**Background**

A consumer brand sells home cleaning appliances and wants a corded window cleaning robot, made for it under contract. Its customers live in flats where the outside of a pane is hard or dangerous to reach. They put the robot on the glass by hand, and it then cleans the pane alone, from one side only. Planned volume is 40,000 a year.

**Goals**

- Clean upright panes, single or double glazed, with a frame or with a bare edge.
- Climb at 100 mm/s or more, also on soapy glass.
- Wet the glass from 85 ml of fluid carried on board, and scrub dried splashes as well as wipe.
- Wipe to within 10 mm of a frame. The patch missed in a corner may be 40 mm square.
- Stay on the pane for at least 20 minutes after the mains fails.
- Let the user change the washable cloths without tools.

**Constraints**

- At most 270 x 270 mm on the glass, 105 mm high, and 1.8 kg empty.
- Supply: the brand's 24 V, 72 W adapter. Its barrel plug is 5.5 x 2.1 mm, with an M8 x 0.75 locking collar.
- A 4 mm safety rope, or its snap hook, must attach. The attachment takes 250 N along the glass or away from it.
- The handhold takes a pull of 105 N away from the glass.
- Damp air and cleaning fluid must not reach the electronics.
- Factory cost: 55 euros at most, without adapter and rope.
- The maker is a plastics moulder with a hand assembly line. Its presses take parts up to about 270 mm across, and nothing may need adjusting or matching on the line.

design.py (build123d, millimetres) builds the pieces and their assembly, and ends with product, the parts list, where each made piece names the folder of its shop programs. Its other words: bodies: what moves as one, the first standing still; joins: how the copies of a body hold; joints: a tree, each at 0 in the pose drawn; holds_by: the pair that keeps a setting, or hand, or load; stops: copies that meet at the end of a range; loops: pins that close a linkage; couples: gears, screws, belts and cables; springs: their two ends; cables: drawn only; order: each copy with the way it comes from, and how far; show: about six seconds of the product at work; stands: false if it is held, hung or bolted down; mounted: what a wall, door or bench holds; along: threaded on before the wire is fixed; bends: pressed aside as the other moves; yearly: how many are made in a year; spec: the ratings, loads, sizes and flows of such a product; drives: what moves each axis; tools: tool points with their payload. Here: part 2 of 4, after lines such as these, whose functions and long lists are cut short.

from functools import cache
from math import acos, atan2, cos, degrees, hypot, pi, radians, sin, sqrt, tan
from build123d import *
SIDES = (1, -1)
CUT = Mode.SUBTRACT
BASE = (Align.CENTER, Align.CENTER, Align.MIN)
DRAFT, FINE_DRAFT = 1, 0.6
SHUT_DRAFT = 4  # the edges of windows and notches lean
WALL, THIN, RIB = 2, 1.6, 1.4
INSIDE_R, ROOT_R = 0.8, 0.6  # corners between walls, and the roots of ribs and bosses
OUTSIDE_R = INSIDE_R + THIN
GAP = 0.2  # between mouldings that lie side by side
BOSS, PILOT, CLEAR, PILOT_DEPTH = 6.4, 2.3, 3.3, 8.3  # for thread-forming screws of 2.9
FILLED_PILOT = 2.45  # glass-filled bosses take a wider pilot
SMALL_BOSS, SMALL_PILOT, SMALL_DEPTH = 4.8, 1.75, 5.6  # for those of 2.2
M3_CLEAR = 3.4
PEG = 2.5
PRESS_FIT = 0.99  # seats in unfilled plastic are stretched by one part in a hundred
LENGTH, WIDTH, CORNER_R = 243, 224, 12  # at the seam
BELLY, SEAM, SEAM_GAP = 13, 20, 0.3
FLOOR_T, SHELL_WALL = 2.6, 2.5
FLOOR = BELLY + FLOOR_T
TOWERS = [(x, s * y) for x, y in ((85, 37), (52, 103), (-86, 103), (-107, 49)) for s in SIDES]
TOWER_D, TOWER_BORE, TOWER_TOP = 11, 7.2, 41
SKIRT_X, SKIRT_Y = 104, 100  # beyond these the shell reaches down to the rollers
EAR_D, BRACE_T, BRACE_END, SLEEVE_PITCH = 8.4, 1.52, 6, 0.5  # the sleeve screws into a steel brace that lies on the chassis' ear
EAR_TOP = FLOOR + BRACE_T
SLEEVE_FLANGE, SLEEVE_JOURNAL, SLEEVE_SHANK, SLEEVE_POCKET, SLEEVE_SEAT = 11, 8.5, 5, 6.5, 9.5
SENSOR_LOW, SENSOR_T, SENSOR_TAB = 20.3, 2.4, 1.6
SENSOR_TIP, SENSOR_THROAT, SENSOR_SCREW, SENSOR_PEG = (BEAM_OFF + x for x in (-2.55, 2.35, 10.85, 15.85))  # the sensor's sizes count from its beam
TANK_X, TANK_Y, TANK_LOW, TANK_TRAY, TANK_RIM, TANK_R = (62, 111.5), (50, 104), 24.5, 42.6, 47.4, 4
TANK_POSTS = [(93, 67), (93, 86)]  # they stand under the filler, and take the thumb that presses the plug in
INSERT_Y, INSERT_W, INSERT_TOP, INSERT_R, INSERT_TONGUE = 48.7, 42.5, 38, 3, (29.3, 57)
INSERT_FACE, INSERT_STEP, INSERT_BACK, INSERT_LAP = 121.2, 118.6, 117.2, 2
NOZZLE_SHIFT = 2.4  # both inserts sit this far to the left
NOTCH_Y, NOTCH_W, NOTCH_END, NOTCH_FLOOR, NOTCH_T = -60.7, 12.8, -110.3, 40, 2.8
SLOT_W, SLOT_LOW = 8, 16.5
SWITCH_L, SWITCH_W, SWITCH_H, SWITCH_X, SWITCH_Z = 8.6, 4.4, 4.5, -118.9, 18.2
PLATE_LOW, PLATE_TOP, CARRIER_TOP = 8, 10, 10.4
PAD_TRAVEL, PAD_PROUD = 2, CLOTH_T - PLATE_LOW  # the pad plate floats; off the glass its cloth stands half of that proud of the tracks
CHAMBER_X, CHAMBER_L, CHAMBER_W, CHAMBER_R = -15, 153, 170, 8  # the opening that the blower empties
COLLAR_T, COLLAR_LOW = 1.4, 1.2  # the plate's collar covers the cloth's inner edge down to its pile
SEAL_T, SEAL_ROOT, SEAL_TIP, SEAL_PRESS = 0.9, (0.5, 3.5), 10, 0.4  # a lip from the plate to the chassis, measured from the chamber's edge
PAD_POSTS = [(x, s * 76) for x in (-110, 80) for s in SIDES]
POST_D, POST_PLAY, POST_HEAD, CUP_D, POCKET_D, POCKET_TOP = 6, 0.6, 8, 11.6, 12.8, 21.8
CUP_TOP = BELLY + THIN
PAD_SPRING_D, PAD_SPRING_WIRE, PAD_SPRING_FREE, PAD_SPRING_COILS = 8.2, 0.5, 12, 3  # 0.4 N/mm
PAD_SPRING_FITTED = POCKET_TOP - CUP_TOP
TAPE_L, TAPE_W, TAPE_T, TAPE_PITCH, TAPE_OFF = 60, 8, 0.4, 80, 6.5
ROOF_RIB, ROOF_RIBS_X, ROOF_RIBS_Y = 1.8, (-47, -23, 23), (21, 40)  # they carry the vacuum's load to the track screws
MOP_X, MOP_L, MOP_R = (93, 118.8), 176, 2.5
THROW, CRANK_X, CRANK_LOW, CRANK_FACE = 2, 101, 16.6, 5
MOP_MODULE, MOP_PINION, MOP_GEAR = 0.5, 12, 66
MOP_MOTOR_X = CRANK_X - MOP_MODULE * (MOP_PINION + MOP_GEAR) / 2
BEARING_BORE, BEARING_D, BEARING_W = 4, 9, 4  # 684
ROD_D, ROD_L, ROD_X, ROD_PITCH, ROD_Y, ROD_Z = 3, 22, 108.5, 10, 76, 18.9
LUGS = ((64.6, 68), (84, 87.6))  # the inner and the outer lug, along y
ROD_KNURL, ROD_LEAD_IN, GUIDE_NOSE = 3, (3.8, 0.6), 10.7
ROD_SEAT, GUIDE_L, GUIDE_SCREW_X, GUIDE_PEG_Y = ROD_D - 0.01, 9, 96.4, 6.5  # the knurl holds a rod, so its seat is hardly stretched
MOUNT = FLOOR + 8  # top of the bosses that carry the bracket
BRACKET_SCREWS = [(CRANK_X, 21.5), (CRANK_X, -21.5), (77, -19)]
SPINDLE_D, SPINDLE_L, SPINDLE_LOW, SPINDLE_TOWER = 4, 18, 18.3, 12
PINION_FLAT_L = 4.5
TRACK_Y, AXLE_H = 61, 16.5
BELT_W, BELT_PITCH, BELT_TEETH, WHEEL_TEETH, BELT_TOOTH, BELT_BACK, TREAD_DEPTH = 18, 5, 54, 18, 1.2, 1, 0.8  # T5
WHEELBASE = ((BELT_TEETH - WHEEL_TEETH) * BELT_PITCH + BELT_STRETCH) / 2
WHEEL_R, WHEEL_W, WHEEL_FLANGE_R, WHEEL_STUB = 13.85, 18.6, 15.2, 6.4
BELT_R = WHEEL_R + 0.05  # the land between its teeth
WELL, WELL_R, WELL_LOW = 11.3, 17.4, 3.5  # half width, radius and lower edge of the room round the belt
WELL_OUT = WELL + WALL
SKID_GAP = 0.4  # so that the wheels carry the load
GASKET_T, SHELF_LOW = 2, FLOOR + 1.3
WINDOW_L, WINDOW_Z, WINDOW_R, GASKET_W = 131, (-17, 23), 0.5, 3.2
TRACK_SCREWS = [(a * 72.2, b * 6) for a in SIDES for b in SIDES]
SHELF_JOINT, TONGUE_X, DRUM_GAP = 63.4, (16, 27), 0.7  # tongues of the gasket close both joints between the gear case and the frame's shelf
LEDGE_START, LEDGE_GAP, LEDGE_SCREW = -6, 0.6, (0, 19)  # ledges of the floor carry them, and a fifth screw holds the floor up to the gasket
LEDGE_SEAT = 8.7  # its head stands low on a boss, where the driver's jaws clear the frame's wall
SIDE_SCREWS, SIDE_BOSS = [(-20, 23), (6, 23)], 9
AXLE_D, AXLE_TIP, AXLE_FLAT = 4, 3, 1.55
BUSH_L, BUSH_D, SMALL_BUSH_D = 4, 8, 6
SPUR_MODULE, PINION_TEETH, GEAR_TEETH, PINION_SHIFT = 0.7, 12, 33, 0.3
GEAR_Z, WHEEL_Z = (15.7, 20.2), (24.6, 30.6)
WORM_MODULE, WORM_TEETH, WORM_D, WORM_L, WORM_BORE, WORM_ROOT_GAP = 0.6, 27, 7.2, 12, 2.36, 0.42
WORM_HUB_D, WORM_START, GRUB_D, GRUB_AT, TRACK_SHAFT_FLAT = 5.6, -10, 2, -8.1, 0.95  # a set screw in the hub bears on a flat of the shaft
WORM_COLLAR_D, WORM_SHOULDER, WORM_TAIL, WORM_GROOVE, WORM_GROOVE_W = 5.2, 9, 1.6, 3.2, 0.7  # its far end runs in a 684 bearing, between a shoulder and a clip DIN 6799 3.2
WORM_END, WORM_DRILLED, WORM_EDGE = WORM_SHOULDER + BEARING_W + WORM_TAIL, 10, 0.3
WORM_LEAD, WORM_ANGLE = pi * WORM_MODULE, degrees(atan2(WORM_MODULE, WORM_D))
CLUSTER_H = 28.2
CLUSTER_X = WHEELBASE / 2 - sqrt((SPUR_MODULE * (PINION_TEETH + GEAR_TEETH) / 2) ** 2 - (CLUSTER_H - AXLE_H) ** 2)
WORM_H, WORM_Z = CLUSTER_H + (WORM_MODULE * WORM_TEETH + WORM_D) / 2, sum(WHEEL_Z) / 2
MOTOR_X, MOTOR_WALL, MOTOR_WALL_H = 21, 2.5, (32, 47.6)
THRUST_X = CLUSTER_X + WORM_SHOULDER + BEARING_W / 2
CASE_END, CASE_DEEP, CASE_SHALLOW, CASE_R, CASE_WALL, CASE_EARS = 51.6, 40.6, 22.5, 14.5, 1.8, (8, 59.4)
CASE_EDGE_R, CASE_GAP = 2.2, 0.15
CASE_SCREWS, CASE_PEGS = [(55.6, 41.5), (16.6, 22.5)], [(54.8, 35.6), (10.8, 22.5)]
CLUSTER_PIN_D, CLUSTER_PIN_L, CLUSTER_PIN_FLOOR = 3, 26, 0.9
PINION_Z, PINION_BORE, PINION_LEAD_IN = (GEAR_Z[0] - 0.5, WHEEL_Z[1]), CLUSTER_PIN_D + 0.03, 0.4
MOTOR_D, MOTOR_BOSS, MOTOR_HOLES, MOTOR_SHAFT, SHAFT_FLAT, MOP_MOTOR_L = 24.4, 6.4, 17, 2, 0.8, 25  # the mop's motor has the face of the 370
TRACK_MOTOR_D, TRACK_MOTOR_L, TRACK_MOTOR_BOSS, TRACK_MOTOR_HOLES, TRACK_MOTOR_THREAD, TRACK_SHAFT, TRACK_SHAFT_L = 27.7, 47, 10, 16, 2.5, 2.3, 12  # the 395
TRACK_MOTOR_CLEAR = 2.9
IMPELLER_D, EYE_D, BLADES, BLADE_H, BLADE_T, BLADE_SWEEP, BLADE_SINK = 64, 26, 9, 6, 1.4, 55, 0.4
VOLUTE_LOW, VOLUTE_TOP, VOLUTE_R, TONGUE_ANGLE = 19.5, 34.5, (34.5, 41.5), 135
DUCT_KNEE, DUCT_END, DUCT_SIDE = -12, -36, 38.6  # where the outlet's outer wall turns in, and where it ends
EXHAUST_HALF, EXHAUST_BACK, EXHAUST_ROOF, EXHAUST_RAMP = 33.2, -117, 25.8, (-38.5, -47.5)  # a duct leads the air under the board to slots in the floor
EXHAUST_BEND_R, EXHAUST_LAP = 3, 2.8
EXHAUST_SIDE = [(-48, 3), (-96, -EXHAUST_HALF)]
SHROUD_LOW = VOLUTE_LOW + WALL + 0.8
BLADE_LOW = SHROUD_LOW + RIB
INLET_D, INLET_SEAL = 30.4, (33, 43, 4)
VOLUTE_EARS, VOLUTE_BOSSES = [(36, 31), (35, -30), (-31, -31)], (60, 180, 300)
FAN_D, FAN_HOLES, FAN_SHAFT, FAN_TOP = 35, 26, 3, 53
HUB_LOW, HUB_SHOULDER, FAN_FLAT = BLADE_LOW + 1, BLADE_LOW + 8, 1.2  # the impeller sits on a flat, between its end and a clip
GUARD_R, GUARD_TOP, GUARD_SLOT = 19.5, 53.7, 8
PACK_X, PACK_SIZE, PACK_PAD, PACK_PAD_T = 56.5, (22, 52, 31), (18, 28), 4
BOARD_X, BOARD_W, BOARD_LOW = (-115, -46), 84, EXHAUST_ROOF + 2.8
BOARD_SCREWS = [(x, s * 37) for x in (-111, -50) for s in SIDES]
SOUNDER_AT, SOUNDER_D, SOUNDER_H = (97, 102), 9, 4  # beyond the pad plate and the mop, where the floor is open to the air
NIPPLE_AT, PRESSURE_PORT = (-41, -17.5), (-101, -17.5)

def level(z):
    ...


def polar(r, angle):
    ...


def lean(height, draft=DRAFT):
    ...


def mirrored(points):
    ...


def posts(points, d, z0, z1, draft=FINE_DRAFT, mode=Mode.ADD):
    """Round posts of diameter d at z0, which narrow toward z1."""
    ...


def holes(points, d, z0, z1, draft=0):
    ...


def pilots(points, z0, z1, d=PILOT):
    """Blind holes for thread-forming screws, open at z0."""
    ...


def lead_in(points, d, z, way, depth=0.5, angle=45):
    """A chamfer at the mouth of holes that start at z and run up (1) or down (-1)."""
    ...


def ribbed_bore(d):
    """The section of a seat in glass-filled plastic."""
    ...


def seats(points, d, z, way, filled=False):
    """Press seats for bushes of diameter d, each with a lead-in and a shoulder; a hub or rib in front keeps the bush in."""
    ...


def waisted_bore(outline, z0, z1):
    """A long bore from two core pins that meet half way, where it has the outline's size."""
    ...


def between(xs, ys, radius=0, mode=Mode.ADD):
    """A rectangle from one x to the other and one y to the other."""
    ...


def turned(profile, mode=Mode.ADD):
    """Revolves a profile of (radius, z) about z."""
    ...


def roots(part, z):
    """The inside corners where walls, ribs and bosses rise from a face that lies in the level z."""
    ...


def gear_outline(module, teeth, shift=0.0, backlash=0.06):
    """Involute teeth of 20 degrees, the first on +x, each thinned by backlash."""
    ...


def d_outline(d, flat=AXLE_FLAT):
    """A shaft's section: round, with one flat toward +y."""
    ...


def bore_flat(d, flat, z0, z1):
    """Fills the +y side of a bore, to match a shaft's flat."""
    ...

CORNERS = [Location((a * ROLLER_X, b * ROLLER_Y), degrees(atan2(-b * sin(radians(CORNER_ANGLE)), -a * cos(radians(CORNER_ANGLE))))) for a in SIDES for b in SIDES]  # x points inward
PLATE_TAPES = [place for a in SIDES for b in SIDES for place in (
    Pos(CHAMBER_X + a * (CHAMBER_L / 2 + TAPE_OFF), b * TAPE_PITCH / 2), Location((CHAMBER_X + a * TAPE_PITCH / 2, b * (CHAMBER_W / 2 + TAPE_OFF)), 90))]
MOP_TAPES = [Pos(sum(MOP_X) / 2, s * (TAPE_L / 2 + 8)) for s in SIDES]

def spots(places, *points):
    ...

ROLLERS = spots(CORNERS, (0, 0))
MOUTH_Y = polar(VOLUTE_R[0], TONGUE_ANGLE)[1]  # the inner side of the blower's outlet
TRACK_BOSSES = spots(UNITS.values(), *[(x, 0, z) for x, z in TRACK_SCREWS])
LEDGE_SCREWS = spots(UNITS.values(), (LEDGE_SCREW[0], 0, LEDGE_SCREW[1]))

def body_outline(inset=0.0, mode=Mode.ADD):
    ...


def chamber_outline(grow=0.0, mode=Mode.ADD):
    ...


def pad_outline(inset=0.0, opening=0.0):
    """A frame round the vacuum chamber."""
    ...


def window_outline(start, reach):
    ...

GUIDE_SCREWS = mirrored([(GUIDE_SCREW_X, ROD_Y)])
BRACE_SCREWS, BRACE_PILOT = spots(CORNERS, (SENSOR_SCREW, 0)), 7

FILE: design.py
@cache
def make_chassis():
    rim = SEAM - SEAM_GAP
    with BuildPart() as chassis:
        with BuildSketch(level(BELLY)):
            body_outline(-lean(SEAM - BELLY))
        extrude(amount=rim - BELLY, taper=DRAFT)
        with BuildSketch(level(rim)):
            body_outline(WALL)
        extrude(amount=FLOOR - rim, taper=DRAFT, mode=CUT)
        with BuildSketch(level(BELLY)):  # the corners give way to the shell's skirts
            for a in SIDES:
                for b in SIDES:
                    between((a * (SKIRT_X - GAP), a * LENGTH), (b * (SKIRT_Y - GAP), b * WIDTH))
            body_outline(SHELL_WALL + 0.4, CUT)
        extrude(amount=FLOOR - BELLY, mode=CUT)
        with BuildSketch(level(SEAM + 1)):
            for a in SIDES:
                for b in SIDES:
                    between((a * (SKIRT_X - GAP - 0.1), a * LENGTH), (b * (SKIRT_Y - GAP - 0.1), b * WIDTH))
        extrude(amount=FLOOR - SEAM - 1, taper=DRAFT, mode=CUT)
        with BuildSketch(level(SEAM + 1)):  # notches for the tongues of the nozzle inserts
            for s in SIDES:
                between((INSERT_BACK - 3, LENGTH), [NOZZLE_SHIFT + s * (y + grow) for y, grow in zip(INSERT_TONGUE, (-GAP - 0.15, GAP + 0.15))])
        extrude(amount=BELLY - SEAM - 2, taper=DRAFT, mode=CUT)
        with BuildSketch(level(rim)):  # slot of the battery switch
            between((-LENGTH, 3 - LENGTH / 2), (NOTCH_Y - SLOT_W / 2, NOTCH_Y + SLOT_W / 2))
        extrude(amount=SLOT_LOW - rim, taper=SHUT_DRAFT, mode=CUT)

        with BuildSketch(level(BELLY)):  # ears that carry the rollers
            with Locations(*CORNERS):
                SlotCenterPoint((2, 0), (0, 0), EAR_D)
        extrude(amount=FLOOR - BELLY)
        holes(ROLLERS, SLEEVE_SHANK + 0.15, BELLY, FLOOR)
        lead_in(ROLLERS, SLEEVE_SHANK + 0.15, BELLY, 1, 0.3)
        posts(BRACE_SCREWS, SMALL_BOSS + 0.2, BELLY, FLOOR - BRACE_PILOT - 1.2)
        pilots(BRACE_SCREWS, FLOOR, FLOOR - BRACE_PILOT, SMALL_PILOT)
        posts(spots(CORNERS, (SENSOR_PEG, 0)), 1.9, FLOOR, EAR_TOP + SENSOR_TAB + 0.4, 2)

        with BuildSketch(level(FLOOR)):  # fingers that centre the shell
            with Locations(*mirrored([(x, WIDTH / 2 - SHELL_WALL - 0.9) for x in (-60, -20, 20, 80)])):
                Rectangle(6, 1.6)
            with Locations(*mirrored([(LENGTH / 2 - SHELL_WALL - 0.9, 18), (SHELL_WALL + 0.9 - LENGTH / 2, 18), (SHELL_WALL + 0.9 - LENGTH / 2, 85)])):
                Rectangle(1.6, 6)
        extrude(amount=SEAM + 2 - FLOOR, taper=DRAFT)
        with BuildSketch(level(FLOOR)):  # pocket of the battery switch and cradle of the battery
            back = SWITCH_X + SWITCH_H
            for s in SIDES:
                between((1.5 - LENGTH / 2, back + RIB), (NOTCH_Y + s * SWITCH_L / 2, NOTCH_Y + s * (SWITCH_L / 2 + RIB)))
                between((back, back + RIB), (NOTCH_Y + s * 2.9, NOTCH_Y + s * (SWITCH_L / 2 + RIB)))
        extrude(amount=rim - FLOOR - 0.5, taper=FINE_DRAFT)
        with BuildSketch(level(FLOOR)):
            between((1.5 - LENGTH / 2, back + 0.5), (NOTCH_Y - SWITCH_L / 2 - 0.5, NOTCH_Y + SWITCH_L / 2 + 0.5))
        extrude(amount=SWITCH_Z - SWITCH_W / 2 - FLOOR)
        with BuildSketch(level(FLOOR)):
            with Locations((PACK_X, 0)):
                RectangleRounded(PACK_SIZE[0] + 3.6, PACK_SIZE[1] + 3.6, 2.5)
        extrude(amount=10, taper=FINE_DRAFT)
        with BuildSketch(level(FLOOR + 10)):
            with Locations((PACK_X, 0)):
                RectangleRounded(PACK_SIZE[0] + 0.7, PACK_SIZE[1] + 0.7, 1)
        extrude(amount=-10, taper=FINE_DRAFT, mode=CUT)
        with BuildSketch(level(FLOOR)):  # thrust ring under the crank gear
            with Locations((CRANK_X, 0)):
                Circle(14.6)
                Circle(13.2, mode=CUT)
        extrude(amount=CRANK_LOW - 0.3 - FLOOR)
        with BuildSketch(level(BELLY)):  # ribs across the roof of the chamber
            reach, first = TRACK_SCREWS[0][0], TRACK_Y - TRACK_SCREWS[0][1]
            with Locations(*mirrored([(CHAMBER_X, y) for y in ROOF_RIBS_Y])):
                Rectangle(2 * reach, ROOF_RIB)
            with Locations(*[(x, 0) for x in ROOF_RIBS_X]):
                Rectangle(RIB, 2 * ROOF_RIBS_Y[-1])
            with Locations(*[(CHAMBER_X + s * reach, 0) for s in SIDES]):
                Rectangle(ROOF_RIB, 2 * first - PILOT - 2)
        extrude(amount=WELL_LOW - BELLY, taper=FINE_DRAFT)
        with BuildSketch(level(FLOOR)):  # a sill under the blower's mouth, and ribs that locate the exhaust duct
            between((DUCT_END, DUCT_END + THIN), (MOUTH_Y - THIN, DUCT_SIDE + THIN))
        extrude(amount=VOLUTE_LOW - GAP - FLOOR, taper=FINE_DRAFT)
        with BuildSketch(level(FLOOR)):
            with Locations(*mirrored([(-100, EXHAUST_HALF + GAP + RIB / 2)]), (-60, EXHAUST_HALF + GAP + RIB / 2)):
                Rectangle(6, RIB)
        extrude(amount=WALL, taper=5)
        with BuildSketch(level(FLOOR)):  # posts under the tanks
            with Locations(*mirrored(TANK_POSTS)):
                Rectangle(7, THIN)
                Rectangle(THIN, 7)
        extrude(amount=TANK_LOW - 0.1 - FLOOR, taper=FINE_DRAFT)

        posts(TOWERS, TOWER_D, FLOOR, TOWER_TOP)  # towers and bosses
        holes(TOWERS, TOWER_BORE, BELLY, TOWER_TOP - WALL, FINE_DRAFT)
        holes(TOWERS, CLEAR, TOWER_TOP - WALL, TOWER_TOP)
        for points, top in ((BRACKET_SCREWS, MOUNT), (BOARD_SCREWS, BOARD_LOW), (VOLUTE_EARS, VOLUTE_LOW), (TRACK_BOSSES, SHELF_LOW)):
            posts(points, BOSS, FLOOR, top)
            if top - PILOT_DEPTH - RIB < BELLY:
                posts(points, BOSS, BELLY, top - PILOT_DEPTH - RIB)
            pilots(points, top, top - PILOT_DEPTH)
        holes(BOARD_SCREWS, BOSS - 3, BELLY, BOARD_LOW - PILOT_DEPTH - THIN, DRAFT)
        posts(GUIDE_SCREWS, BOSS, FLOOR, BELLY + PILOT_DEPTH + THIN)
        pilots(GUIDE_SCREWS, BELLY, BELLY + PILOT_DEPTH + GAP)
        posts(PAD_POSTS, POCKET_D + 2 * THIN, FLOOR, POCKET_TOP + THIN)  # blind pockets for the pad plate's springs, each round its guide post
        holes(PAD_POSTS, POCKET_D, BELLY, POCKET_TOP, FINE_DRAFT)
        posts(PAD_POSTS, POST_D + 2 * lean(POCKET_TOP - BELLY, FINE_DRAFT), POCKET_TOP, BELLY)
        pilots(PAD_POSTS, BELLY, POCKET_TOP)
        posts([SOUNDER_AT], SOUNDER_D + 3, FLOOR, FLOOR + 2.5)  # the sounder's pocket and mouth
        holes([SOUNDER_AT], SOUNDER_D + 0.3, FLOOR + 2.5, FLOOR, FINE_DRAFT)
        holes([SOUNDER_AT], 4, BELLY, FLOOR)
        posts([NIPPLE_AT], 3.6, FLOOR, FLOOR + 6, 2)  # takes the tube to the pressure sensor
        holes([NIPPLE_AT], 1.4, BELLY, FLOOR + 6)

        with BuildSketch(level(BELLY)):  # openings in the floor
            for s in SIDES:
                with Locations(Location((CHAMBER_X, s * TRACK_Y), 90 - 90 * s)):
                    add(window_outline(LEDGE_START, WELL_OUT + LEDGE_GAP))
            with Locations(*LEDGE_SCREWS):
                Circle(CLEAR / 2)
            for s in SIDES:  # the mop's slide comes in from below, complete
                between((ROD_X - ROD_PITCH / 2 - 3.8, ROD_X + ROD_PITCH / 2 + 3.8), (s * (LUGS[0][0] - THROW - 0.6), s * (LUGS[1][1] + THROW + 0.6)), 0.8)
            with Locations((CRANK_X, 0)):
                RectangleRounded(15, 19, 2)
            with Locations(*mirrored([(GUIDE_SCREW_X, ROD_Y + s * GUIDE_PEG_Y) for s in SIDES])):
                Circle(PEG / 2 + 0.1)
            for y in (-10.5, -6.3, -2.1, 2.1, 6.3, 10.5):  # the blower's inlet grille
                with Locations((0, y)):
                    SlotOverall(2 * sqrt((INLET_D / 2) ** 2 - (abs(y) + 1) ** 2), 2.8)
            with Locations((EXHAUST_BACK + THIN + 6.2, 0)):  # the exhaust, outside the seal
                with GridLocations(0, 5, 1, 13):
                    SlotOverall(11.4, 3)
        extrude(amount=FLOOR_T, mode=CUT)
        posts(LEDGE_SCREWS, BOSS, BELLY, LEDGE_SEAT)
        holes(LEDGE_SCREWS, CLEAR, BELLY, LEDGE_SEAT, -FINE_DRAFT)
    return chassis.part


def tape_beds(places):
    """The hook tapes lie flush, so that the cloth's back seals on the face round them."""
    with BuildSketch(level(PLATE_LOW)) as beds:
        with Locations(*places):
            RectangleRounded(TAPE_W + 0.6, TAPE_L + 0.6, 2.3)
    extrude(beds.sketch, TAPE_T, mode=CUT)


def make_pad_plate():
    """It floats on four springs, so that the tracks keep their load whatever the cloth's thickness and firmness."""
    with BuildPart() as plate:
        extrude(level(PLATE_LOW) * pad_outline(0.5), PLATE_TOP - PLATE_LOW)
        with BuildSketch(level(PLATE_LOW)):  # the collar
            chamber_outline(COLLAR_T)
            chamber_outline(0, CUT)
        extrude(amount=COLLAR_LOW - PLATE_LOW, taper=FINE_DRAFT)
        posts(PAD_POSTS, CUP_D, PLATE_TOP, CUP_TOP, 2)  # cups that slide on the posts and hang on the screws' heads
        holes(PAD_POSTS, POST_HEAD + POST_PLAY + 0.3, PLATE_LOW, BELLY, DRAFT)
        holes(PAD_POSTS, POST_D + POST_PLAY, BELLY, CUP_TOP)
        holes(TOWERS, 6.6, PLATE_LOW, PLATE_TOP, 3)  # the shell's screws are reached through these
        holes(BRACE_SCREWS, SMALL_BOSS + 2.4, PLATE_LOW, PLATE_TOP)
        tape_beds(PLATE_TAPES)
        with BuildSketch(level(PLATE_TOP)):  # studs that stop it on the chassis
            with Locations(*mirrored([(x, 106) for x in (-70, 36, 70)] + [(-112, 40), (78, 20), (78, 58)])):
                Rectangle(RIB, 5)
        extrude(amount=BELLY - PAD_TRAVEL - PLATE_TOP, taper=DRAFT)
    return plate.part


def make_pad_spring():
    with BuildPart() as spring:
        posts([(0, 0)], PAD_SPRING_D, 0, PAD_SPRING_FITTED, 0)
        holes([(0, 0)], PAD_SPRING_D - 2 * PAD_SPRING_WIRE, 0, PAD_SPRING_FITTED)
    return spring.part


def make_hook_tape():
    """Self-adhesive hooks, which catch in the cloth's looped back."""
    with BuildPart() as tape:
        with BuildSketch():
            RectangleRounded(TAPE_W, TAPE_L, 2)
        extrude(amount=TAPE_T)
    return tape.part


def make_seal_loop():
    """A soft lip that follows the pad plate with 0.6 N a millimetre; it points outward, so that the vacuum draws it on to the chassis."""
    (inner, knee), tip = SEAL_ROOT, BELLY + SEAL_PRESS - PLATE_TOP
    with BuildPart() as seal:
        with BuildSketch(mode=Mode.PRIVATE) as edge:
            RectangleRounded(CHAMBER_L, CHAMBER_W, CHAMBER_R)
        with BuildSketch(Plane.XZ) as section:
            with Locations((CHAMBER_L / 2, 0)):
                Polygon((inner, 0), (knee, 0), (SEAL_TIP, tip - SEAL_T), (SEAL_TIP, tip), (knee, SEAL_T), (inner, SEAL_T), align=None)
        sweep(section.sketch, edge.sketch.wire())
    return seal.part


def make_track_gasket():
    with BuildPart() as gasket:
        with BuildSketch():
            between((-WINDOW_L / 2 - GASKET_W, WINDOW_L / 2 + GASKET_W), (WINDOW_Z[0] - GASKET_W, WINDOW_Z[1] + GASKET_W), GASKET_W)
            add(window_outline(TONGUE_X[0], WELL_OUT), mode=CUT)
        extrude(amount=GASKET_T)
    return gasket.part


def make_blower_gasket():
    inner, outer, thick = INLET_SEAL
    with BuildPart() as gasket:
        posts([(0, 0)], outer, 0, thick, 0)
        holes([(0, 0)], inner, 0, thick)
    return gasket.part


def make_battery_pad():
    with BuildPart() as pad:
        with BuildSketch():
            RectangleRounded(*PACK_PAD, 2)
        extrude(amount=PACK_PAD_T)
    return pad.part


# Track unit
AXLES = [(s * WHEELBASE / 2, AXLE_H) for s in SIDES]
CLUSTER = (CLUSTER_X, CLUSTER_H)
MOTOR_SCREW_Z = [WORM_Z + s * TRACK_MOTOR_HOLES / 2 for s in SIDES]
SHELF_H = (SHELF_LOW, SHELF_LOW + WALL)
SHELF_OUT, SHELF_END = WINDOW_Z[1] + GASKET_W + 0.5, TRACK_SCREWS[0][0] + 3.8
SHELF_ROOT = WHEELBASE / 2 + WELL_R  # so far the shelf has a wall behind it, and a radius at its root
LEDGE_BLOCK = (LEDGE_SCREW[0], FLOOR + (PILOT_DEPTH + RIB) / 2)


def well_outline(r, mode=Mode.ADD):
    with Locations((0, AXLE_H)):
        SlotCenterToCenter(WHEELBASE, 2 * r, mode=mode)


def shelf(xs, z0, z1):
    """A stretch of the shelf that lies on the gasket."""
    with BuildSketch(level(z0)) as outline:
        between(xs, SHELF_H)
    extrude(outline.sketch, z1 - z0, taper=FINE_DRAFT)


def case_corner(gap=0.0):
    """The corner of the gear case that the frame's motor wall closes. Its edges lean, as the halves of the case's mould shut along them."""
    with BuildPart() as corner:
        with BuildSketch(level(WELL_OUT)):
            between((MOTOR_X - 5, MOTOR_X + MOTOR_WALL + 0.1 + lean(CASE_DEEP - WELL_OUT, SHUT_DRAFT) + gap), (MOTOR_WALL_H[0] - gap, MOTOR_WALL_H[1] + 5))
        extrude(amount=CASE_DEEP - WELL_OUT, taper=SHUT_DRAFT)
    return corner.part


def motor_wall():
    """It carries the motor, and a gusset along its top stiffens it; a side core forms its face."""
    low, high = MOTOR_WALL_H
    with BuildPart() as wall:
        with BuildSketch(level(WELL_OUT)) as outline:
            between((MOTOR_X - 1, MOTOR_X + MOTOR_WALL + 0.1), (low - 1, high))
            between((MOTOR_X, MOTOR_X + 2 * MOTOR_WALL), (high - CASE_WALL - 0.3, high))
        extrude(amount=CASE_DEEP - WELL_OUT, taper=FINE_DRAFT)
        add(case_corner(), mode=Mode.INTERSECT)
        split(bisect_by=Plane.YZ.offset(MOTOR_X))
    return wall.part


def hood_outline():
    """The outside of the hood over the belt, with the shelf's two ends."""
    with BuildSketch() as outline:
        well_outline(WELL_R + 2.2)
        between((-SHELF_END, SHELF_END), SHELF_H)
        fillet(outline.vertices().filter_by(lambda v: SHELF_ROOT < abs(v.X) < SHELF_END - 1), ROOT_R)
        between((-WINDOW_L, WINDOW_L), (-10, WELL_LOW), mode=CUT)
    return outline.sketch


@cache
def make_track_frame():
    with BuildPart() as well:  # the room round the belt
        with BuildSketch(level(WELL)):
            well_outline(WELL_R)
        extrude(amount=-2 * WELL, taper=-FINE_DRAFT)
        fillet(well.edges().group_by(Axis.Z)[-1], WALL / 2)
    with BuildPart() as frame:
        with BuildSketch(level(WELL)):  # the outboard wall, carried up behind the gear case
            add(hood_outline())
            between((CASE_EARS[0] + 5, CASE_EARS[1]), (AXLE_H, MOTOR_WALL_H[1]), 3)
            with Locations(AXLES[0]):
                Circle(CASE_R)
        extrude(amount=WALL)
        extrude(level(WELL) * hood_outline(), -2 * WELL, taper=FINE_DRAFT)
        add(well.part, mode=CUT)
        with BuildSketch(level(WELL)):  # the skid that backs the lower run over a bump
            skid = AXLE_H - WHEEL_R + BELT_TOOTH + SKID_GAP
            with Locations((0, skid + 1.1)):
                SlotOverall(WHEELBASE - 2 * WHEEL_R + 2, 2.2)
        extrude(amount=-WELL - BELT_W / 2, taper=FINE_DRAFT)
        posts(SIDE_SCREWS, BOSS, WELL, WELL - SIDE_BOSS)
        posts(CASE_SCREWS, BOSS, WELL, WELL_OUT - PILOT_DEPTH - RIB)
        fillet(roots(frame.part, WELL), ROOT_R)

        shelf((-SHELF_ROOT, MOTOR_X - GAP - 1), WELL_OUT, SHELF_OUT)
        with BuildSketch(level(WELL_OUT)):  # two prongs cradle the worm's bearing; the screwdriver passes between them
            for s in SIDES:
                between((THRUST_X - BEARING_W / 2 + 0.1, THRUST_X + BEARING_W / 2 - 0.1), (WORM_H + s * 2.7, WORM_H + s * 4.45))
        extrude(amount=WORM_Z - 1.8 - WELL_OUT, taper=FINE_DRAFT)
        posts(AXLES[:1], BUSH_D + 4, WELL_OUT, WELL + BUSH_L)  # seats of the bushes
        posts(AXLES[1:], BUSH_D + 4, WELL_OUT, WELL + BUSH_L + 1.6)
        posts([CLUSTER], 6.6, WELL_OUT, GEAR_Z[0] - 0.8)
        with BuildSketch(level(WELL_OUT)):  # a block under the motor stands on the floor's ledge and takes its screw
            with Locations(LEDGE_BLOCK):
                RectangleRounded(BOSS, PILOT_DEPTH + RIB, 0.5)
        extrude(amount=LEDGE_SCREW[1] + BOSS / 2 - WELL_OUT, taper=FINE_DRAFT)
        fillet(roots(frame.part, WELL_OUT), ROOT_R)
        shelf((-SHELF_END, MOTOR_X - GAP), WELL_OUT, SHELF_OUT)
        shelf((SHELF_JOINT + GAP, SHELF_END), WELL_OUT, SHELF_OUT)
        add(motor_wall())
        fillet(roots(frame.part, WELL_OUT).filter_by(Axis.Y).filter_by(lambda e: e.length > TRACK_MOTOR_BOSS), ROOT_R)
        with BuildSketch(Plane.YZ.offset(MOTOR_X)):
            with Locations((WORM_H, WORM_Z)):
                Circle(TRACK_MOTOR_BOSS / 2 + 0.05)
            with Locations(*[(WORM_H, z) for z in MOTOR_SCREW_Z]):
                Circle(TRACK_MOTOR_CLEAR / 2)
        extrude(amount=MOTOR_WALL + 1, mode=CUT)
        with Locations(Location((THRUST_X, WORM_H, WORM_Z), (0, 90, 0))):
            Cylinder(BEARING_D / 2 + 0.02, BEARING_W + 1, mode=CUT)
        posts(AXLES[1:], AXLE_D + 4.6, WELL + BUSH_L + 1.6, GEAR_Z[1] + 2.2)
        seats(AXLES, BUSH_D, WELL, 1, filled=True)
        holes(AXLES[1:], AXLE_D + 1.2, WELL + BUSH_L, GEAR_Z[1] + 0.7)
        holes([CLUSTER], CLUSTER_PIN_D + 0.06, WELL + CLUSTER_PIN_FLOOR, GEAR_Z[0])
        lead_in([CLUSTER], CLUSTER_PIN_D + 0.06, GEAR_Z[0] - 0.8, -1, 0.4)
        pilots(SIDE_SCREWS, WELL - SIDE_BOSS, WELL - SIDE_BOSS + PILOT_DEPTH, FILLED_PILOT)
        pilots(CASE_SCREWS, WELL_OUT, WELL_OUT - PILOT_DEPTH, FILLED_PILOT)
        posts(CASE_PEGS, PEG, WELL_OUT, WELL_OUT + WALL, 2)
        with BuildSketch(Plane.XZ.offset(-SHELF_LOW + 1)):
            with Locations(*TRACK_SCREWS):
                Circle(CLEAR / 2)
        extrude(amount=-WALL - 2, mode=CUT)
        with BuildSketch(level(WELL)):  # the block is cored out from the well, and its pilot is blind
            with Locations(LEDGE_BLOCK):
                RectangleRounded(BOSS - 2 * WALL, PILOT_DEPTH + RIB - 2 * WALL, INSIDE_R)
        extrude(amount=LEDGE_SCREW[1] - BOSS / 2 - WELL, taper=FINE_DRAFT, mode=CUT)
        with BuildSketch(Plane.XZ.offset(-FLOOR)):
            with Locations(LEDGE_SCREW):
                Circle(FILLED_PILOT / 2)
        extrude(amount=-PILOT_DEPTH, taper=FINE_DRAFT, mode=CUT)
    return frame.part


def make_track_side_plate():
    with BuildPart() as plate:
        with BuildSketch(level(-WELL)):
            well_outline(WELL_R + 2)
            between((-WINDOW_L / 2 - GASKET_W, WINDOW_L / 2 + GASKET_W), SHELF_H)
            between((-WINDOW_L, WINDOW_L), (-10, WELL_LOW), mode=CUT)
        extrude(amount=-WALL)
        shelf((-SHELF_ROOT, SHELF_ROOT), -WELL_OUT, WINDOW_Z[0] - GASKET_W)
        posts(AXLES, SMALL_BUSH_D + 3.6, -WELL_OUT, -WELL - BUSH_L - 1.5)
        fillet(roots(plate.part, -WELL_OUT), INSIDE_R)
        shelf((-WINDOW_L / 2 - GASKET_W, WINDOW_L / 2 + GASKET_W), -WELL_OUT, WINDOW_Z[0] - GASKET_W)
        posts(SIDE_SCREWS, 10, -WELL, WELL - SIDE_BOSS)
        fillet(roots(plate.part, -WELL), INSIDE_R)
        with BuildSketch(level(-WELL)):  # a lip that registers in the hood
            well_outline(WELL_R + 0.15)
            well_outline(WELL_R - 1, CUT)
            between((-WINDOW_L, WINDOW_L), (-10, WELL_LOW + 4), mode=CUT)
        extrude(amount=1.2)
        seats(AXLES, SMALL_BUSH_D, -WELL, -1, filled=True)
        holes(SIDE_SCREWS, 6.6, -WELL_OUT, WELL - SIDE_BOSS - WALL, FINE_DRAFT)
        holes(SIDE_SCREWS, CLEAR, WELL - SIDE_BOSS - WALL, WELL - SIDE_BOSS)
    return plate.part


def case_outline(inset=0.0, radius=CASE_EDGE_R):
    between((MOTOR_X + inset, CASE_END - inset), (SHELF_LOW + inset, MOTOR_WALL_H[1] - inset), radius + 0.4)


def case_drum(inset=0.0, radius=CASE_EDGE_R):
    """The shallow part of the gear case, round the output gear."""
    with BuildPart() as drum:
        posts(AXLES[:1], 2 * (CASE_R - inset), WELL_OUT, CASE_SHALLOW - inset)
        fillet(drum.edges().group_by(Axis.Z)[-1], radius)
    return drum.part


def case_room():
    """The room in the gear case. A pocket in its corner slides over the worm's bearing, and two forks take the thrust of either way."""
    roof, mouth, half = CASE_DEEP - CASE_WALL, WORM_Z - 3.5, BEARING_D / 2 + 0.02
    with BuildPart() as seat:
        with BuildSketch(level(mouth)):
            with Locations((THRUST_X, WORM_H)):
                RectangleRounded(BEARING_W + 0.06 + 2 * lean(WORM_Z + half - mouth, FINE_DRAFT), 2 * half + 2 * lean(WORM_Z - mouth, FINE_DRAFT), 0.45)
        extrude(amount=roof - mouth, taper=FINE_DRAFT)
        with BuildSketch(level(roof)):
            with Locations((THRUST_X, WORM_H)):
                Rectangle(BEARING_W + 1, THIN)
        extrude(amount=WORM_Z + half - roof, taper=FINE_DRAFT, mode=CUT)
        with BuildSketch(Plane.YZ.offset(CLUSTER_X)):
            with Locations((WORM_H, WORM_Z)):
                Circle(half - 0.75)
                Polygon((0.75 - half, 0), (0.6 - half, -5), (half - 0.6, -5), (half - 0.75, 0), align=None)
        extrude(amount=CASE_END)
    with BuildPart() as whole:
        with BuildSketch(level(WELL_OUT)):
            case_outline(CASE_WALL, INSIDE_R)
        extrude(amount=roof - WELL_OUT, taper=FINE_DRAFT)
    with BuildPart() as room:
        with BuildSketch(level(WELL_OUT)) as outline:
            case_outline(CASE_WALL, INSIDE_R)
            between((THRUST_X - BEARING_W / 2 - THIN + 0.1, CASE_END), (WORM_H - half - RIB, MOTOR_WALL_H[1]), mode=CUT)
            fillet(outline.vertices(Select.LAST), INSIDE_R + 0.4)
        extrude(amount=roof - WELL_OUT, taper=FINE_DRAFT)
        posts([CLUSTER], 6.8, roof, WHEEL_Z[1] + 0.4, mode=CUT)
        fillet(room.edges().group_by(Axis.Z)[-1], INSIDE_R)
        add(whole.part.split(level(mouth), Keep.BOTTOM))
        add(whole.part & seat.part)
        add(case_drum(CASE_WALL, INSIDE_R))
    return room.part


def make_gear_case():
    """It is packed with 1.5 g of PTFE grease for plastics."""
    with BuildPart() as case:
        with BuildSketch(level(WELL_OUT)):
            case_outline()
        extrude(amount=CASE_DEEP - WELL_OUT, taper=FINE_DRAFT)
        fillet(case.edges().group_by(Axis.Z)[-1], CASE_EDGE_R)
        add(case_drum())
        fillet(case.edges(Select.NEW).filter_by(lambda e: (e @ 0.5).Z > WELL_OUT + 0.1), ROOT_R)
        shelf((CASE_END - 3, SHELF_JOINT), WELL_OUT, SHELF_OUT)
        with BuildSketch(level(WELL_OUT)):  # ears
            between((CASE_END - 1, CASE_EARS[1]), (33, 45), 0.9)
            between((CASE_EARS[0], MOTOR_X + 1), (19.7, 25.5), 0.9)
        extrude(amount=WALL)
        fillet(roots(case.part, WELL_OUT + WALL), INSIDE_R)
        add(case_room(), mode=CUT)
        add(case_corner(CASE_GAP), mode=CUT)
        holes([CLUSTER], CLUSTER_PIN_D - 0.03, WHEEL_Z[1], CASE_DEEP - CASE_WALL)
        lead_in([CLUSTER], CLUSTER_PIN_D - 0.03, WHEEL_Z[1] + 0.4, 1, 0.4)
        holes(CASE_SCREWS, CLEAR, WELL_OUT, WELL_OUT + WALL)
        holes(CASE_PEGS, PEG + 0.15, WELL_OUT, WELL_OUT + WALL)
    return case.part


def cog(width, depth):
    """One tooth of the belt, pointing to -y from its land at y = 0."""
    Polygon((-width / 2 - 0.2, 0.4), (-width / 2 + 0.45, -depth), (width / 2 - 0.45, -depth), (width / 2 + 0.2, 0.4), align=None)


@cache
def make_track_wheel():
    """Sprocket and idler, for a T5 belt; the second flange goes on the stub after the belt."""
    top = WHEEL_W / 2
    with BuildSketch() as groove:
        cog(3.3, BELT_TOOTH + 0.3)
        fillet(groove.vertices().group_by(Axis.Y)[0], ROOT_R)
    with BuildPart() as pockets:
        with BuildSketch(level(-top)) as outline:
            Circle(WHEEL_R - 3.7)
            Circle(AXLE_D / 2 + 2, mode=CUT)
            with PolarLocations(WHEEL_R / 2, 6):
                Rectangle(WHEEL_R, 1.2, mode=CUT)
            fillet(outline.vertices(), ROOT_R + 0.4)
        extrude(amount=WHEEL_W - 0.4, taper=FINE_DRAFT)
        fillet(pockets.edges().group_by(Axis.Z)[-1], ROOT_R)
    with BuildPart() as wheel:
        posts([(0, 0)], 2 * WHEEL_R + 2 * lean(top, FINE_DRAFT), top, -top)
        with BuildSketch(level(-top)):
            with PolarLocations(WHEEL_R, WHEEL_TEETH, start_angle=90):
                add(groove.sketch, rotation=-90)
        extrude(amount=WHEEL_W, taper=FINE_DRAFT, mode=CUT)
        posts([(0, 0)], 2 * WHEEL_FLANGE_R, top, top + THIN, 0)
        add(pockets.part, mode=CUT)
        posts([(0, 0)], WHEEL_STUB, -top, -top - THIN, 0)
        waisted_bore(d_outline(AXLE_D - 0.12, AXLE_FLAT - 0.04), -top - THIN, top + THIN)
    return wheel.part


def make_wheel_flange():
    with BuildPart() as flange:  # it sits between the wheel and the side plate
        posts([(0, 0)], 2 * WHEEL_FLANGE_R, 0, RIB, 0)
        holes([(0, 0)], WHEEL_STUB * PRESS_FIT, 0, RIB)
        lead_in([(0, 0)], WHEEL_STUB * PRESS_FIT, 0, 1, 0.3)
        lead_in([(0, 0)], WHEEL_STUB * PRESS_FIT, RIB, -1, 0.3)
    return flange.part


def belt_places():
    """The teeth along the belt's inner land, y outward, from the top of the sprocket toward the idler."""
    arc = WHEEL_TEETH * BELT_PITCH / 2
    places = []
    for k in range(BELT_TEETH):
        half, s = divmod(k * 2 * (WHEELBASE + arc) / BELT_TEETH, WHEELBASE + arc)
        x, angle = WHEELBASE / 2 - min(s, WHEELBASE), 180 * max(s - WHEELBASE, 0) / arc
        places.append(Rot(0, 0, 180 * half) * Location((x, 0), angle) * Pos(0, BELT_R))
    return places


@cache
def make_track_belt():
    """A bought timing belt, whose cords lie 0.4 outside its land and keep the pitch."""
    with BuildSketch() as tooth:
        cog(2.7, BELT_TOOTH)
    with BuildPart() as belt:
        with BuildSketch():
            SlotCenterToCenter(WHEELBASE, 2 * (BELT_R + BELT_BACK))
            SlotCenterToCenter(WHEELBASE, 2 * BELT_R, mode=CUT)
            with Locations(*belt_places()):
                add(tooth.sketch)
        extrude(amount=BELT_W / 2, both=True)
    return belt.part


@cache
def make_track():
    """The tread, which is moulded over the belt's back."""
    with BuildPart() as track:
        with BuildSketch():
            SlotCenterToCenter(WHEELBASE, 2 * AXLE_H)
            SlotCenterToCenter(WHEELBASE, 2 * (BELT_R + BELT_BACK), mode=CUT)
            with Locations(*[place * Pos(0, AXLE_H - BELT_R + 0.05) for place in belt_places()]):  # grooves drain the tread
                Rectangle(1.4, 2 * TREAD_DEPTH, mode=CUT)
        extrude(amount=BELT_W / 2, both=True)
    return track.part


AXLE_ENDS = (-WELL - BUSH_L + 0.3, GEAR_Z[1])
AXLE_STEP = -WELL + 0.3
AXLE_FLATS = [(AXLE_STEP, WELL - 0.3), (GEAR_Z[0] - 0.1, GEAR_Z[1])]
AXLE_PLAY, AXLE_CHAMFER = 0.03, 0.3


def make_axle():
    (low, high), r, tip, c = AXLE_ENDS, (AXLE_D - AXLE_PLAY) / 2, (AXLE_TIP - AXLE_PLAY) / 2, AXLE_CHAMFER
    with BuildPart() as axle:
        turned([(0, low), (tip - c, low), (tip, low + c), (tip, AXLE_STEP), (r - c / 2, AXLE_STEP), (r, AXLE_STEP + c / 2), (r, high - c), (r - c, high), (0, high)])
        for start, end in AXLE_FLATS:
            with BuildSketch(level(start)):
                between((-r, r), (AXLE_FLAT, AXLE_D))
            extrude(amount=end - start, mode=CUT)
    return axle.part


def make_output_gear():
    with BuildPart() as gear:
        extrude(gear_outline(SPUR_MODULE, GEAR_TEETH, -PINION_SHIFT), GEAR_Z[1] - GEAR_Z[0])
        extrude(d_outline(AXLE_D - AXLE_PLAY - 0.02), GEAR_Z[1] - GEAR_Z[0], mode=CUT)
    return gear.part


def pinion_outline():
    return gear_outline(SPUR_MODULE, PINION_TEETH, PINION_SHIFT)


def make_cluster_pinion():
    """The last stage's 29 N would tire plastic teeth, so it is brass; it runs on a steel pin."""
    low, high = PINION_Z
    with BuildPart() as pinion:
        extrude(level(low) * pinion_outline(), high - low)
        holes([(0, 0)], PINION_BORE, low, high)
        lead_in([(0, 0)], PINION_BORE, high, -1, PINION_LEAD_IN)
    return pinion.part


def make_cluster_gear():
    """The worm's wheel, moulded round the end of its pinion; the teeth slant right-handed by the worm's lead angle."""
    low, high = WHEEL_Z
    twist = degrees(lean(high - low, WORM_ANGLE) / (WORM_MODULE * WORM_TEETH / 2))
    with BuildPart() as cluster:
        loft([Location((0, 0, z), turn) * gear_outline(WORM_MODULE, WORM_TEETH) for z, turn in ((low, -twist / 2), (high, twist / 2))], ruled=True)
        extrude(level(low) * pinion_outline(), high - low, mode=CUT)
    return cluster.part


WORM_TIP_D, WORM_ROOT_D = WORM_D + 2 * WORM_MODULE, WORM_D - 2.5 * WORM_MODULE

@cache
def make_worm():
    """One right-handed start; the middle of its groove crosses +x at z = 0."""
    root, tip = WORM_ROOT_D / 2, WORM_TIP_D / 2 + 0.1
    flank = WORM_ROOT_GAP / 2 + (tip - root) * tan(radians(20))
    with BuildPart() as groove:
        with BuildLine() as path:
            Helix(WORM_LEAD, WORM_LEAD, root)
        with BuildSketch(Plane.XZ):
            Polygon((root, -WORM_ROOT_GAP / 2), (tip, -flank), (tip, flank), (root, WORM_ROOT_GAP / 2), align=None)
        sweep(path=path.line, is_frenet=True)
    with BuildPart() as worm:
        with Locations(Rot(0, 0, 100)):
            Cylinder(WORM_TIP_D / 2, WORM_L)
        for k in range(-4, 4):
            with Locations((0, 0, k * WORM_LEAD)):
                add(groove.part, mode=CUT)
        posts([(0, 0)], WORM_HUB_D, WORM_START, -WORM_L / 2, 0)
        collar, journal, groove, clip = WORM_COLLAR_D / 2, BEARING_BORE / 2, WORM_GROOVE / 2, WORM_SHOULDER + BEARING_W
        turned([(0, WORM_L / 2), (collar, WORM_L / 2), (collar, WORM_SHOULDER), (journal, WORM_SHOULDER), (journal, clip), (groove, clip), (groove, clip + WORM_GROOVE_W), (journal, clip + WORM_GROOVE_W),
                (journal, WORM_END - WORM_EDGE), (journal - WORM_EDGE, WORM_END), (0, WORM_END)])
        holes([(0, 0)], WORM_BORE, WORM_START, WORM_START + WORM_DRILLED)
        with BuildSketch(Plane.YZ):
            with Locations((0, GRUB_AT)):
                Circle(GRUB_D / 2)
        extrude(amount=WORM_HUB_D, mode=CUT)
    return worm.part


# Blower
def volute_r(angle):
    return VOLUTE_R[0] + (VOLUTE_R[1] - VOLUTE_R[0]) * ((angle - TONGUE_ANGLE) % 360) / (450 - TONGUE_ANGLE)


def volute_outline(grow=0.0):
    """A spiral that opens anticlockwise into a duct toward the rear."""
    at = lambda angle: polar(volute_r(angle) + grow, angle)
    with BuildSketch() as outline:
        with BuildLine():
            Line(at(450), at(TONGUE_ANGLE))
            arc = TangentArc(at(450), at(360), tangent=(1, 0))
            for angle in (270, 180, TONGUE_ANGLE):
                arc = TangentArc(arc @ 1, at(angle), tangent=arc % 1)
        make_face()
        end, near, far = DUCT_END - (0 if grow else 3), at(TONGUE_ANGLE)[1] - 1.7 * grow, VOLUTE_R[1] + grow
        Polygon((0, near), (0, far), (DUCT_KNEE, far), (end, far - (VOLUTE_R[1] - DUCT_SIDE) * (end - DUCT_KNEE) / (DUCT_END - DUCT_KNEE)), (end, near), align=None)
        fillet(outline.vertices().sort_by_distance((DUCT_KNEE, far))[0], VOLUTE_R[0] + grow)
        if grow > 0:
            fillet(outline.vertices().sort_by_distance(at(TONGUE_ANGLE + 8))[0], 1.5)
    return outline.sketch


VOLUTE_SCREWS = [polar(volute_r(angle) + 4, angle) for angle in VOLUTE_BOSSES]
FAN_SCREWS = [polar(FAN_HOLES / 2, angle) for angle in (0, 120, 240)]


def make_volute():
    inside = VOLUTE_LOW + WALL
    with BuildPart() as room:
        with BuildSketch(level(inside)) as outline:
            add(volute_outline())
            fillet(outline.vertices().sort_by_distance(polar(VOLUTE_R[0], TONGUE_ANGLE))[0], 0.8)  # the tongue
        extrude(amount=VOLUTE_TOP - inside)
        draft(room.faces().filter_by(Plane.XY, reverse=True), level(inside), -FINE_DRAFT)
        fillet(room.edges().group_by(Axis.Z)[0].filter_by(lambda e: (e @ 0.5).X > DUCT_END), WALL / 2)
    with BuildPart() as volute:
        extrude(level(VOLUTE_LOW) * volute_outline(2.2), VOLUTE_TOP - VOLUTE_LOW)
        draft(volute.faces().filter_by(Plane.XY, reverse=True), level(inside), FINE_DRAFT)
        posts(VOLUTE_SCREWS, BOSS + 0.2, VOLUTE_LOW, VOLUTE_TOP)
        fillet(volute.edges(Select.NEW).filter_by(lambda e: abs((e % 0.5).Z) > 0.9), INSIDE_R)
        with BuildSketch(level(VOLUTE_LOW)):
            for x, y in VOLUTE_EARS:
                SlotCenterPoint((0.8 * x, 0.8 * y), (x, y), 8)
        extrude(amount=WALL, taper=FINE_DRAFT)
        fillet(roots(volute.part, inside), INSIDE_R)
        add(room.part, mode=CUT)
        pilots(VOLUTE_SCREWS, VOLUTE_TOP, inside, FILLED_PILOT)
        posts([(0, 0)], INLET_SEAL[1] + 0.6, VOLUTE_LOW, FLOOR + 0.7 * INLET_SEAL[2], 3)  # presses on the gasket
        fillet(roots(volute.part, VOLUTE_LOW), INSIDE_R)
        holes([(0, 0)], INLET_D, FLOOR, inside)
        holes(VOLUTE_EARS, CLEAR, VOLUTE_LOW, inside)
    return volute.part


def make_blower_cover():
    with BuildPart() as cover:
        with BuildSketch(level(VOLUTE_TOP)):
            add(volute_outline(2.2))
            with Locations(*VOLUTE_SCREWS):
                Circle(BOSS / 2 + 0.4)
        extrude(amount=WALL)
        with BuildSketch(level(VOLUTE_TOP)):  # a lip that registers in the volute
            add(volute_outline(-0.05))
            add(volute_outline(-1.2), mode=CUT)
            between((-60, 5), (10, 60), mode=CUT)
        extrude(amount=-1.5)
        with BuildSketch(level(VOLUTE_TOP + WALL)):  # a ring centres the motor, and ribs stiffen its seat
            Circle(GUARD_R + 0.6)
            with PolarLocations(FAN_D / 2 + 8, 6, start_angle=30):
                Rectangle(15, RIB)
            Circle(FAN_D / 2 + 0.6, mode=CUT)
        extrude(amount=WALL)
        with BuildSketch(level(VOLUTE_TOP + WALL)):  # a slotted guard keeps the leads off the motor's bell
            Circle(GUARD_R + THIN)
            Circle(GUARD_R, mode=CUT)
            with PolarLocations(GUARD_R, 6):
                Rectangle(GUARD_SLOT, GUARD_SLOT, mode=CUT)
        extrude(amount=GUARD_TOP - VOLUTE_TOP - WALL, taper=FINE_DRAFT)
        holes([(0, 0)], 9, VOLUTE_TOP, VOLUTE_TOP + WALL)
        holes(FAN_SCREWS, M3_CLEAR, VOLUTE_TOP, VOLUTE_TOP + WALL)
        holes(VOLUTE_SCREWS, CLEAR, VOLUTE_TOP, VOLUTE_TOP + WALL)
    return cover.part


def exhaust_body(inset=0.0):
    """The duct's outside, or with an inset the way of the air, which is open toward the floor and the blower."""
    front, (top, foot), high = DUCT_END + 9, EXHAUST_RAMP, VOLUTE_TOP + THIN + GAP
    with BuildPart() as body:
        with BuildSketch(level(FLOOR)) as plan:
            Polygon((front, MOUTH_Y - THIN), (front, DUCT_SIDE + THIN), (top, DUCT_SIDE + THIN), (foot, EXHAUST_HALF), (EXHAUST_BACK, EXHAUST_HALF), (EXHAUST_BACK, -EXHAUST_HALF),
                    *reversed(EXHAUST_SIDE), (top, MOUTH_Y - THIN), align=None)
            fillet(plan.vertices().filter_by(lambda v: v.X < front - 1), EXHAUST_BEND_R)
            if inset:
                offset(amount=-inset, kind=Kind.INTERSECTION)
        extrude(amount=high + 1 - FLOOR)
        draft(body.faces().filter_by(Plane.XY, reverse=True), level(FLOOR), FINE_DRAFT)
        with BuildSketch(Plane.XZ) as side:
            Polygon((front + 1, FLOOR), (front + 1, high), (top, high), (foot, EXHAUST_ROOF), (EXHAUST_BACK - 5, EXHAUST_ROOF), (EXHAUST_BACK - 5, FLOOR - 5), (front + 5, FLOOR - 5), align=None)
            fillet(side.vertices().filter_by(lambda v: EXHAUST_BACK < v.X < front - 1), EXHAUST_BEND_R)
            if inset:
                offset(amount=-inset, kind=Kind.INTERSECTION)
        extrude(amount=WIDTH / 2, both=True, mode=Mode.INTERSECT)
        fillet(body.edges(Select.NEW).filter_by(lambda e: (e @ 0.5).X < front - inset - 1 and min((e @ 0).Z, (e @ 1).Z) > FLOOR + 1), OUTSIDE_R - inset)
        split(bisect_by=Plane((DUCT_END - GAP + inset, 0, FLOOR), z_dir=(1, 0, tan(radians(FINE_DRAFT)))), keep=Keep.BOTTOM)
    return body.part


EXHAUST_COLLAR_LOW = VOLUTE_LOW + WALL + 0.3
EXHAUST_MOUTH = Plane((DUCT_END + EXHAUST_LAP, 0, EXHAUST_COLLAR_LOW), z_dir=(1, 0, tan(radians(SHUT_DRAFT))))  # the collar's end leans, as the halves of its mould shut there


def exhaust_collar(grow=0.0):
    """It laps over the end of the blower's outlet."""
    with BuildPart() as collar:
        with BuildSketch(level(EXHAUST_COLLAR_LOW)):
            between((DUCT_END - GAP - 0.2 - grow, DUCT_END + 2 * EXHAUST_LAP), (MOUTH_Y - 2.7 - grow, DUCT_SIDE + 3.2 + grow))
        extrude(amount=VOLUTE_TOP + WALL + GAP + grow - EXHAUST_COLLAR_LOW)
        draft(collar.faces().filter_by(Plane.XY, reverse=True), level(EXHAUST_COLLAR_LOW), FINE_DRAFT)
        fillet(collar.edges().filter_by(lambda e: (e @ 0.5).Z > EXHAUST_COLLAR_LOW + 1 and (e @ 0.5).X < DUCT_END + EXHAUST_LAP), ROOT_R + grow / 2)
        split(bisect_by=EXHAUST_MOUTH, keep=Keep.BOTTOM)
    return collar.part


def make_exhaust_duct():
    """A trough that is cemented on to the floor: the damp air leaves through it, and never meets the board."""
    with BuildPart() as duct:
        add(exhaust_body())
        add(exhaust_collar(THIN))
        add(exhaust_collar(), mode=CUT)
        add(exhaust_body(THIN), mode=CUT)
    return duct.part


def blade_outline(width):
    """A blade that is curved backward."""
    inner, outer = EYE_D / 2 + 2.4, IMPELLER_D / 2 - 1.8
    with BuildSketch() as outline:
        SlotArc(Edge.make_three_point_arc((inner, 0), polar((inner + outer) / 2, -0.62 * BLADE_SWEEP), polar(outer, -BLADE_SWEEP)), width)
    return outline.sketch


def make_impeller():
    back = BLADE_LOW + BLADE_H
    with BuildPart() as blade:
        extrude(level(back) * blade_outline(BLADE_T), BLADE_H + BLADE_SINK, dir=(0, 0, -1), taper=FINE_DRAFT)
    with BuildPart() as impeller:
        posts([(0, 0)], IMPELLER_D, back, back + THIN, 0)
        with PolarLocations(0, BLADES):
            add(blade.part)
        posts([(0, 0)], 7.4, back, HUB_LOW, 4)
        posts([(0, 0)], 7, back + THIN, back + THIN + 2.4, 4)
        fillet(roots(impeller.part, back) + roots(impeller.part, back + THIN), INSIDE_R)
        extrude(level(BLADE_LOW) * ribbed_bore(FAN_SHAFT), VOLUTE_TOP - BLADE_LOW, mode=CUT)
        bore_flat(FAN_SHAFT, FAN_FLAT, HUB_LOW, HUB_SHOULDER)
        lead_in([(0, 0)], FAN_SHAFT - 0.2, back + THIN + 2.4, -1, 0.4)
    return impeller.part


def make_impeller_shroud():
    eye = EYE_D / 2
    with BuildPart() as shroud:  # its eye runs in the volute's inlet as a gap seal
        turned([(eye, VOLUTE_LOW), (eye + 1.3, VOLUTE_LOW), (eye + RIB, SHROUD_LOW), (IMPELLER_D / 2, SHROUD_LOW), (IMPELLER_D / 2, BLADE_LOW), (eye + 0.6, BLADE_LOW), (eye + 0.1, BLADE_LOW - 0.6)])
        with BuildSketch(level(BLADE_LOW)):  # grooves locate the blades for welding
            with PolarLocations(0, BLADES):
                add(blade_outline(BLADE_T))
        extrude(amount=-BLADE_SINK, mode=CUT)
    return shroud.part


# Mop drive
def make_mop_carrier():
    with BuildPart() as carrier:
        with BuildSketch(level(PLATE_LOW)):
            between((MOP_X[0], MOP_X[1] + 0.8), (-MOP_L / 2, MOP_L / 2), 2)
        extrude(amount=CARRIER_TOP - PLATE_LOW, taper=DRAFT)
        with BuildSketch(level(CARRIER_TOP)):  # lugs for the rods
            for s in SIDES:
                for ys in LUGS:
                    between((ROD_X - ROD_PITCH / 2 - 3.3, ROD_X + ROD_PITCH / 2 + 3.3), [s * y for y in ys], 0.6)
        extrude(amount=ROD_Z + 3 - CARRIER_TOP, taper=FINE_DRAFT)
        with BuildSketch(level(CARRIER_TOP)):  # the yoke in which the crank's bearing runs
            with Locations(*mirrored([(CRANK_X, BEARING_D / 2 + 0.1 + WALL / 2)])):
                RectangleRounded(11, WALL, 0.5)
        extrude(amount=FLOOR - CARRIER_TOP, taper=FINE_DRAFT)
        with BuildSketch(level(CARRIER_TOP)):  # ribs along both edges, which bear on the chassis when the glass presses hard
            with Locations((MOP_X[0] + 1.3, 0), (MOP_X[1] - 0.5, 0)):
                Rectangle(RIB, 2 * (LUGS[0][0] - THROW))
            with Locations((CRANK_X, 0)):
                Rectangle(2 * BEARING_D, 2 * BEARING_D, mode=CUT)
        extrude(amount=BELLY - 0.5 - CARRIER_TOP, taper=2)
        with BuildSketch(level(PLATE_LOW)):  # the heads of the guides' screws pass in these, and are reached through them
            with Locations(*[(x - 3, y) for x, y in GUIDE_SCREWS]):
                RectangleRounded(12.8, 6.8 + 2 * THROW, 2)
        extrude(amount=CARRIER_TOP - PLATE_LOW, mode=CUT)
        tape_beds(MOP_TAPES)
        for s in SIDES:  # each rod is pressed in from outside, past a lead-in, until it stands on the floor of the inner lug
            with Locations(*[Plane((ROD_X + a * ROD_PITCH / 2, s * LUGS[1][1], ROD_Z), z_dir=(0, -s, 0)) for a in SIDES]):
                Cylinder(ROD_SEAT / 2, ROD_L, align=BASE, mode=CUT)
                Cone(ROD_LEAD_IN[0] / 2, ROD_SEAT / 2, ROD_LEAD_IN[1], align=BASE, mode=CUT)
    return carrier.part


def make_mop_guide():
    """Two acetal bushes on one foot, which lies under the chassis and bears on it when the glass presses the mop."""
    rise, wing = ROD_Z - BELLY, GUIDE_SCREW_X - ROD_X
    with BuildPart() as guide:
        with BuildSketch():
            between((wing, GUIDE_NOSE), (-GUIDE_L / 2, GUIDE_L / 2), 0.8)
            between((wing - 3.2, wing + 3), (-GUIDE_PEG_Y - 2.5, GUIDE_PEG_Y + 2.5), 0.8)
        extrude(amount=-THIN)
        with BuildSketch():
            with GridLocations(ROD_PITCH, 0, 2, 1):
                RectangleRounded(6.4, GUIDE_L, 0.6)
        extrude(amount=rise + 3, taper=DRAFT)
        with BuildSketch(level(-THIN)):
            with GridLocations(ROD_PITCH, 0, 2, 1):
                RectangleRounded(3, GUIDE_L - 3.4, 0.6)
        extrude(amount=rise + THIN - 3.2, taper=DRAFT, mode=CUT)
        posts([(wing, s * GUIDE_PEG_Y) for s in SIDES], PEG, 0, WALL, 3)
        holes([(wing, 0)], CLEAR, -THIN, 0)
        with BuildSketch(Plane.XZ):
            with Locations(*[(s * ROD_PITCH / 2, rise) for s in SIDES]):
                Circle(ROD_D / 2 + 0.1)
        extrude(amount=GUIDE_L, both=True, mode=CUT)
    return guide.part


def make_crank_gear():
    top = CRANK_LOW + CRANK_FACE
    with BuildPart() as crank:
        extrude(level(CRANK_LOW) * gear_outline(MOP_MODULE, MOP_GEAR, -PINION_SHIFT, 0.1), CRANK_FACE)
        holes([(0, 0)], MOP_MODULE * MOP_GEAR - 5, top, CRANK_LOW + WALL, 2)
        posts([(0, 0)], SPINDLE_D + 4, CRANK_LOW + WALL, MOUNT - 0.3, 2)
        holes([(0, 0)], SPINDLE_D - 0.07, SPINDLE_LOW, MOUNT)
        lead_in([(0, 0)], SPINDLE_D - 0.07, MOUNT - 0.3, -1, 0.4)
        posts([(THROW, 0)], BEARING_BORE + 1.4, CRANK_LOW, FLOOR, 0)
        posts([(THROW, 0)], BEARING_BORE + 0.05, FLOOR, FLOOR - BEARING_W, 0)  # the carrier's plate keeps the bearing on this pin
        chamfer(crank.edges().group_by(Axis.Z)[0], 0.3)
    return crank.part


def make_mop_pinion():
    with BuildPart() as pinion:
        extrude(gear_outline(MOP_MODULE, MOP_PINION, PINION_SHIFT), CRANK_FACE + 0.5)
        holes([(0, 0)], MOTOR_SHAFT - 0.02, 0, CRANK_FACE + 0.5)
        bore_flat(MOTOR_SHAFT, SHAFT_FLAT, 0, PINION_FLAT_L)
        lead_in([(0, 0)], MOTOR_SHAFT - 0.02, CRANK_FACE + 0.5, -1, 0.3)
    return pinion.part


MOP_MOTOR_SCREWS = mirrored([(MOP_MOTOR_X, MOTOR_HOLES / 2)])


def make_mop_bracket():
    top = MOUNT + SPINDLE_TOWER
    with BuildPart() as bracket:
        with BuildSketch(level(MOUNT)):
            between((MOP_MOTOR_X - 10, CRANK_X + 8), (-25.5, 25.5), 4)
        extrude(amount=WALL)
        posts([(CRANK_X, 0)], BUSH_D + 4, MOUNT + WALL, top)
        with BuildSketch(level(MOUNT + WALL)):
            with Locations(*mirrored([(CRANK_X, 11)])):
                Rectangle(RIB, 12)
        extrude(amount=5, taper=DRAFT)
        holes([(CRANK_X, 0)], BUSH_D - 1.4, MOUNT, top, FINE_DRAFT)
        seats([(CRANK_X, 0)], BUSH_D, MOUNT, 1)
        seats([(CRANK_X, 0)], BUSH_D, top, -1)
        holes([(MOP_MOTOR_X, 0)], MOTOR_BOSS + 0.1, MOUNT, MOUNT + WALL)
        holes(MOP_MOTOR_SCREWS, M3_CLEAR, MOUNT, MOUNT + WALL)
        holes(BRACKET_SCREWS, CLEAR, MOUNT, MOUNT + WALL)
    return bracket.part
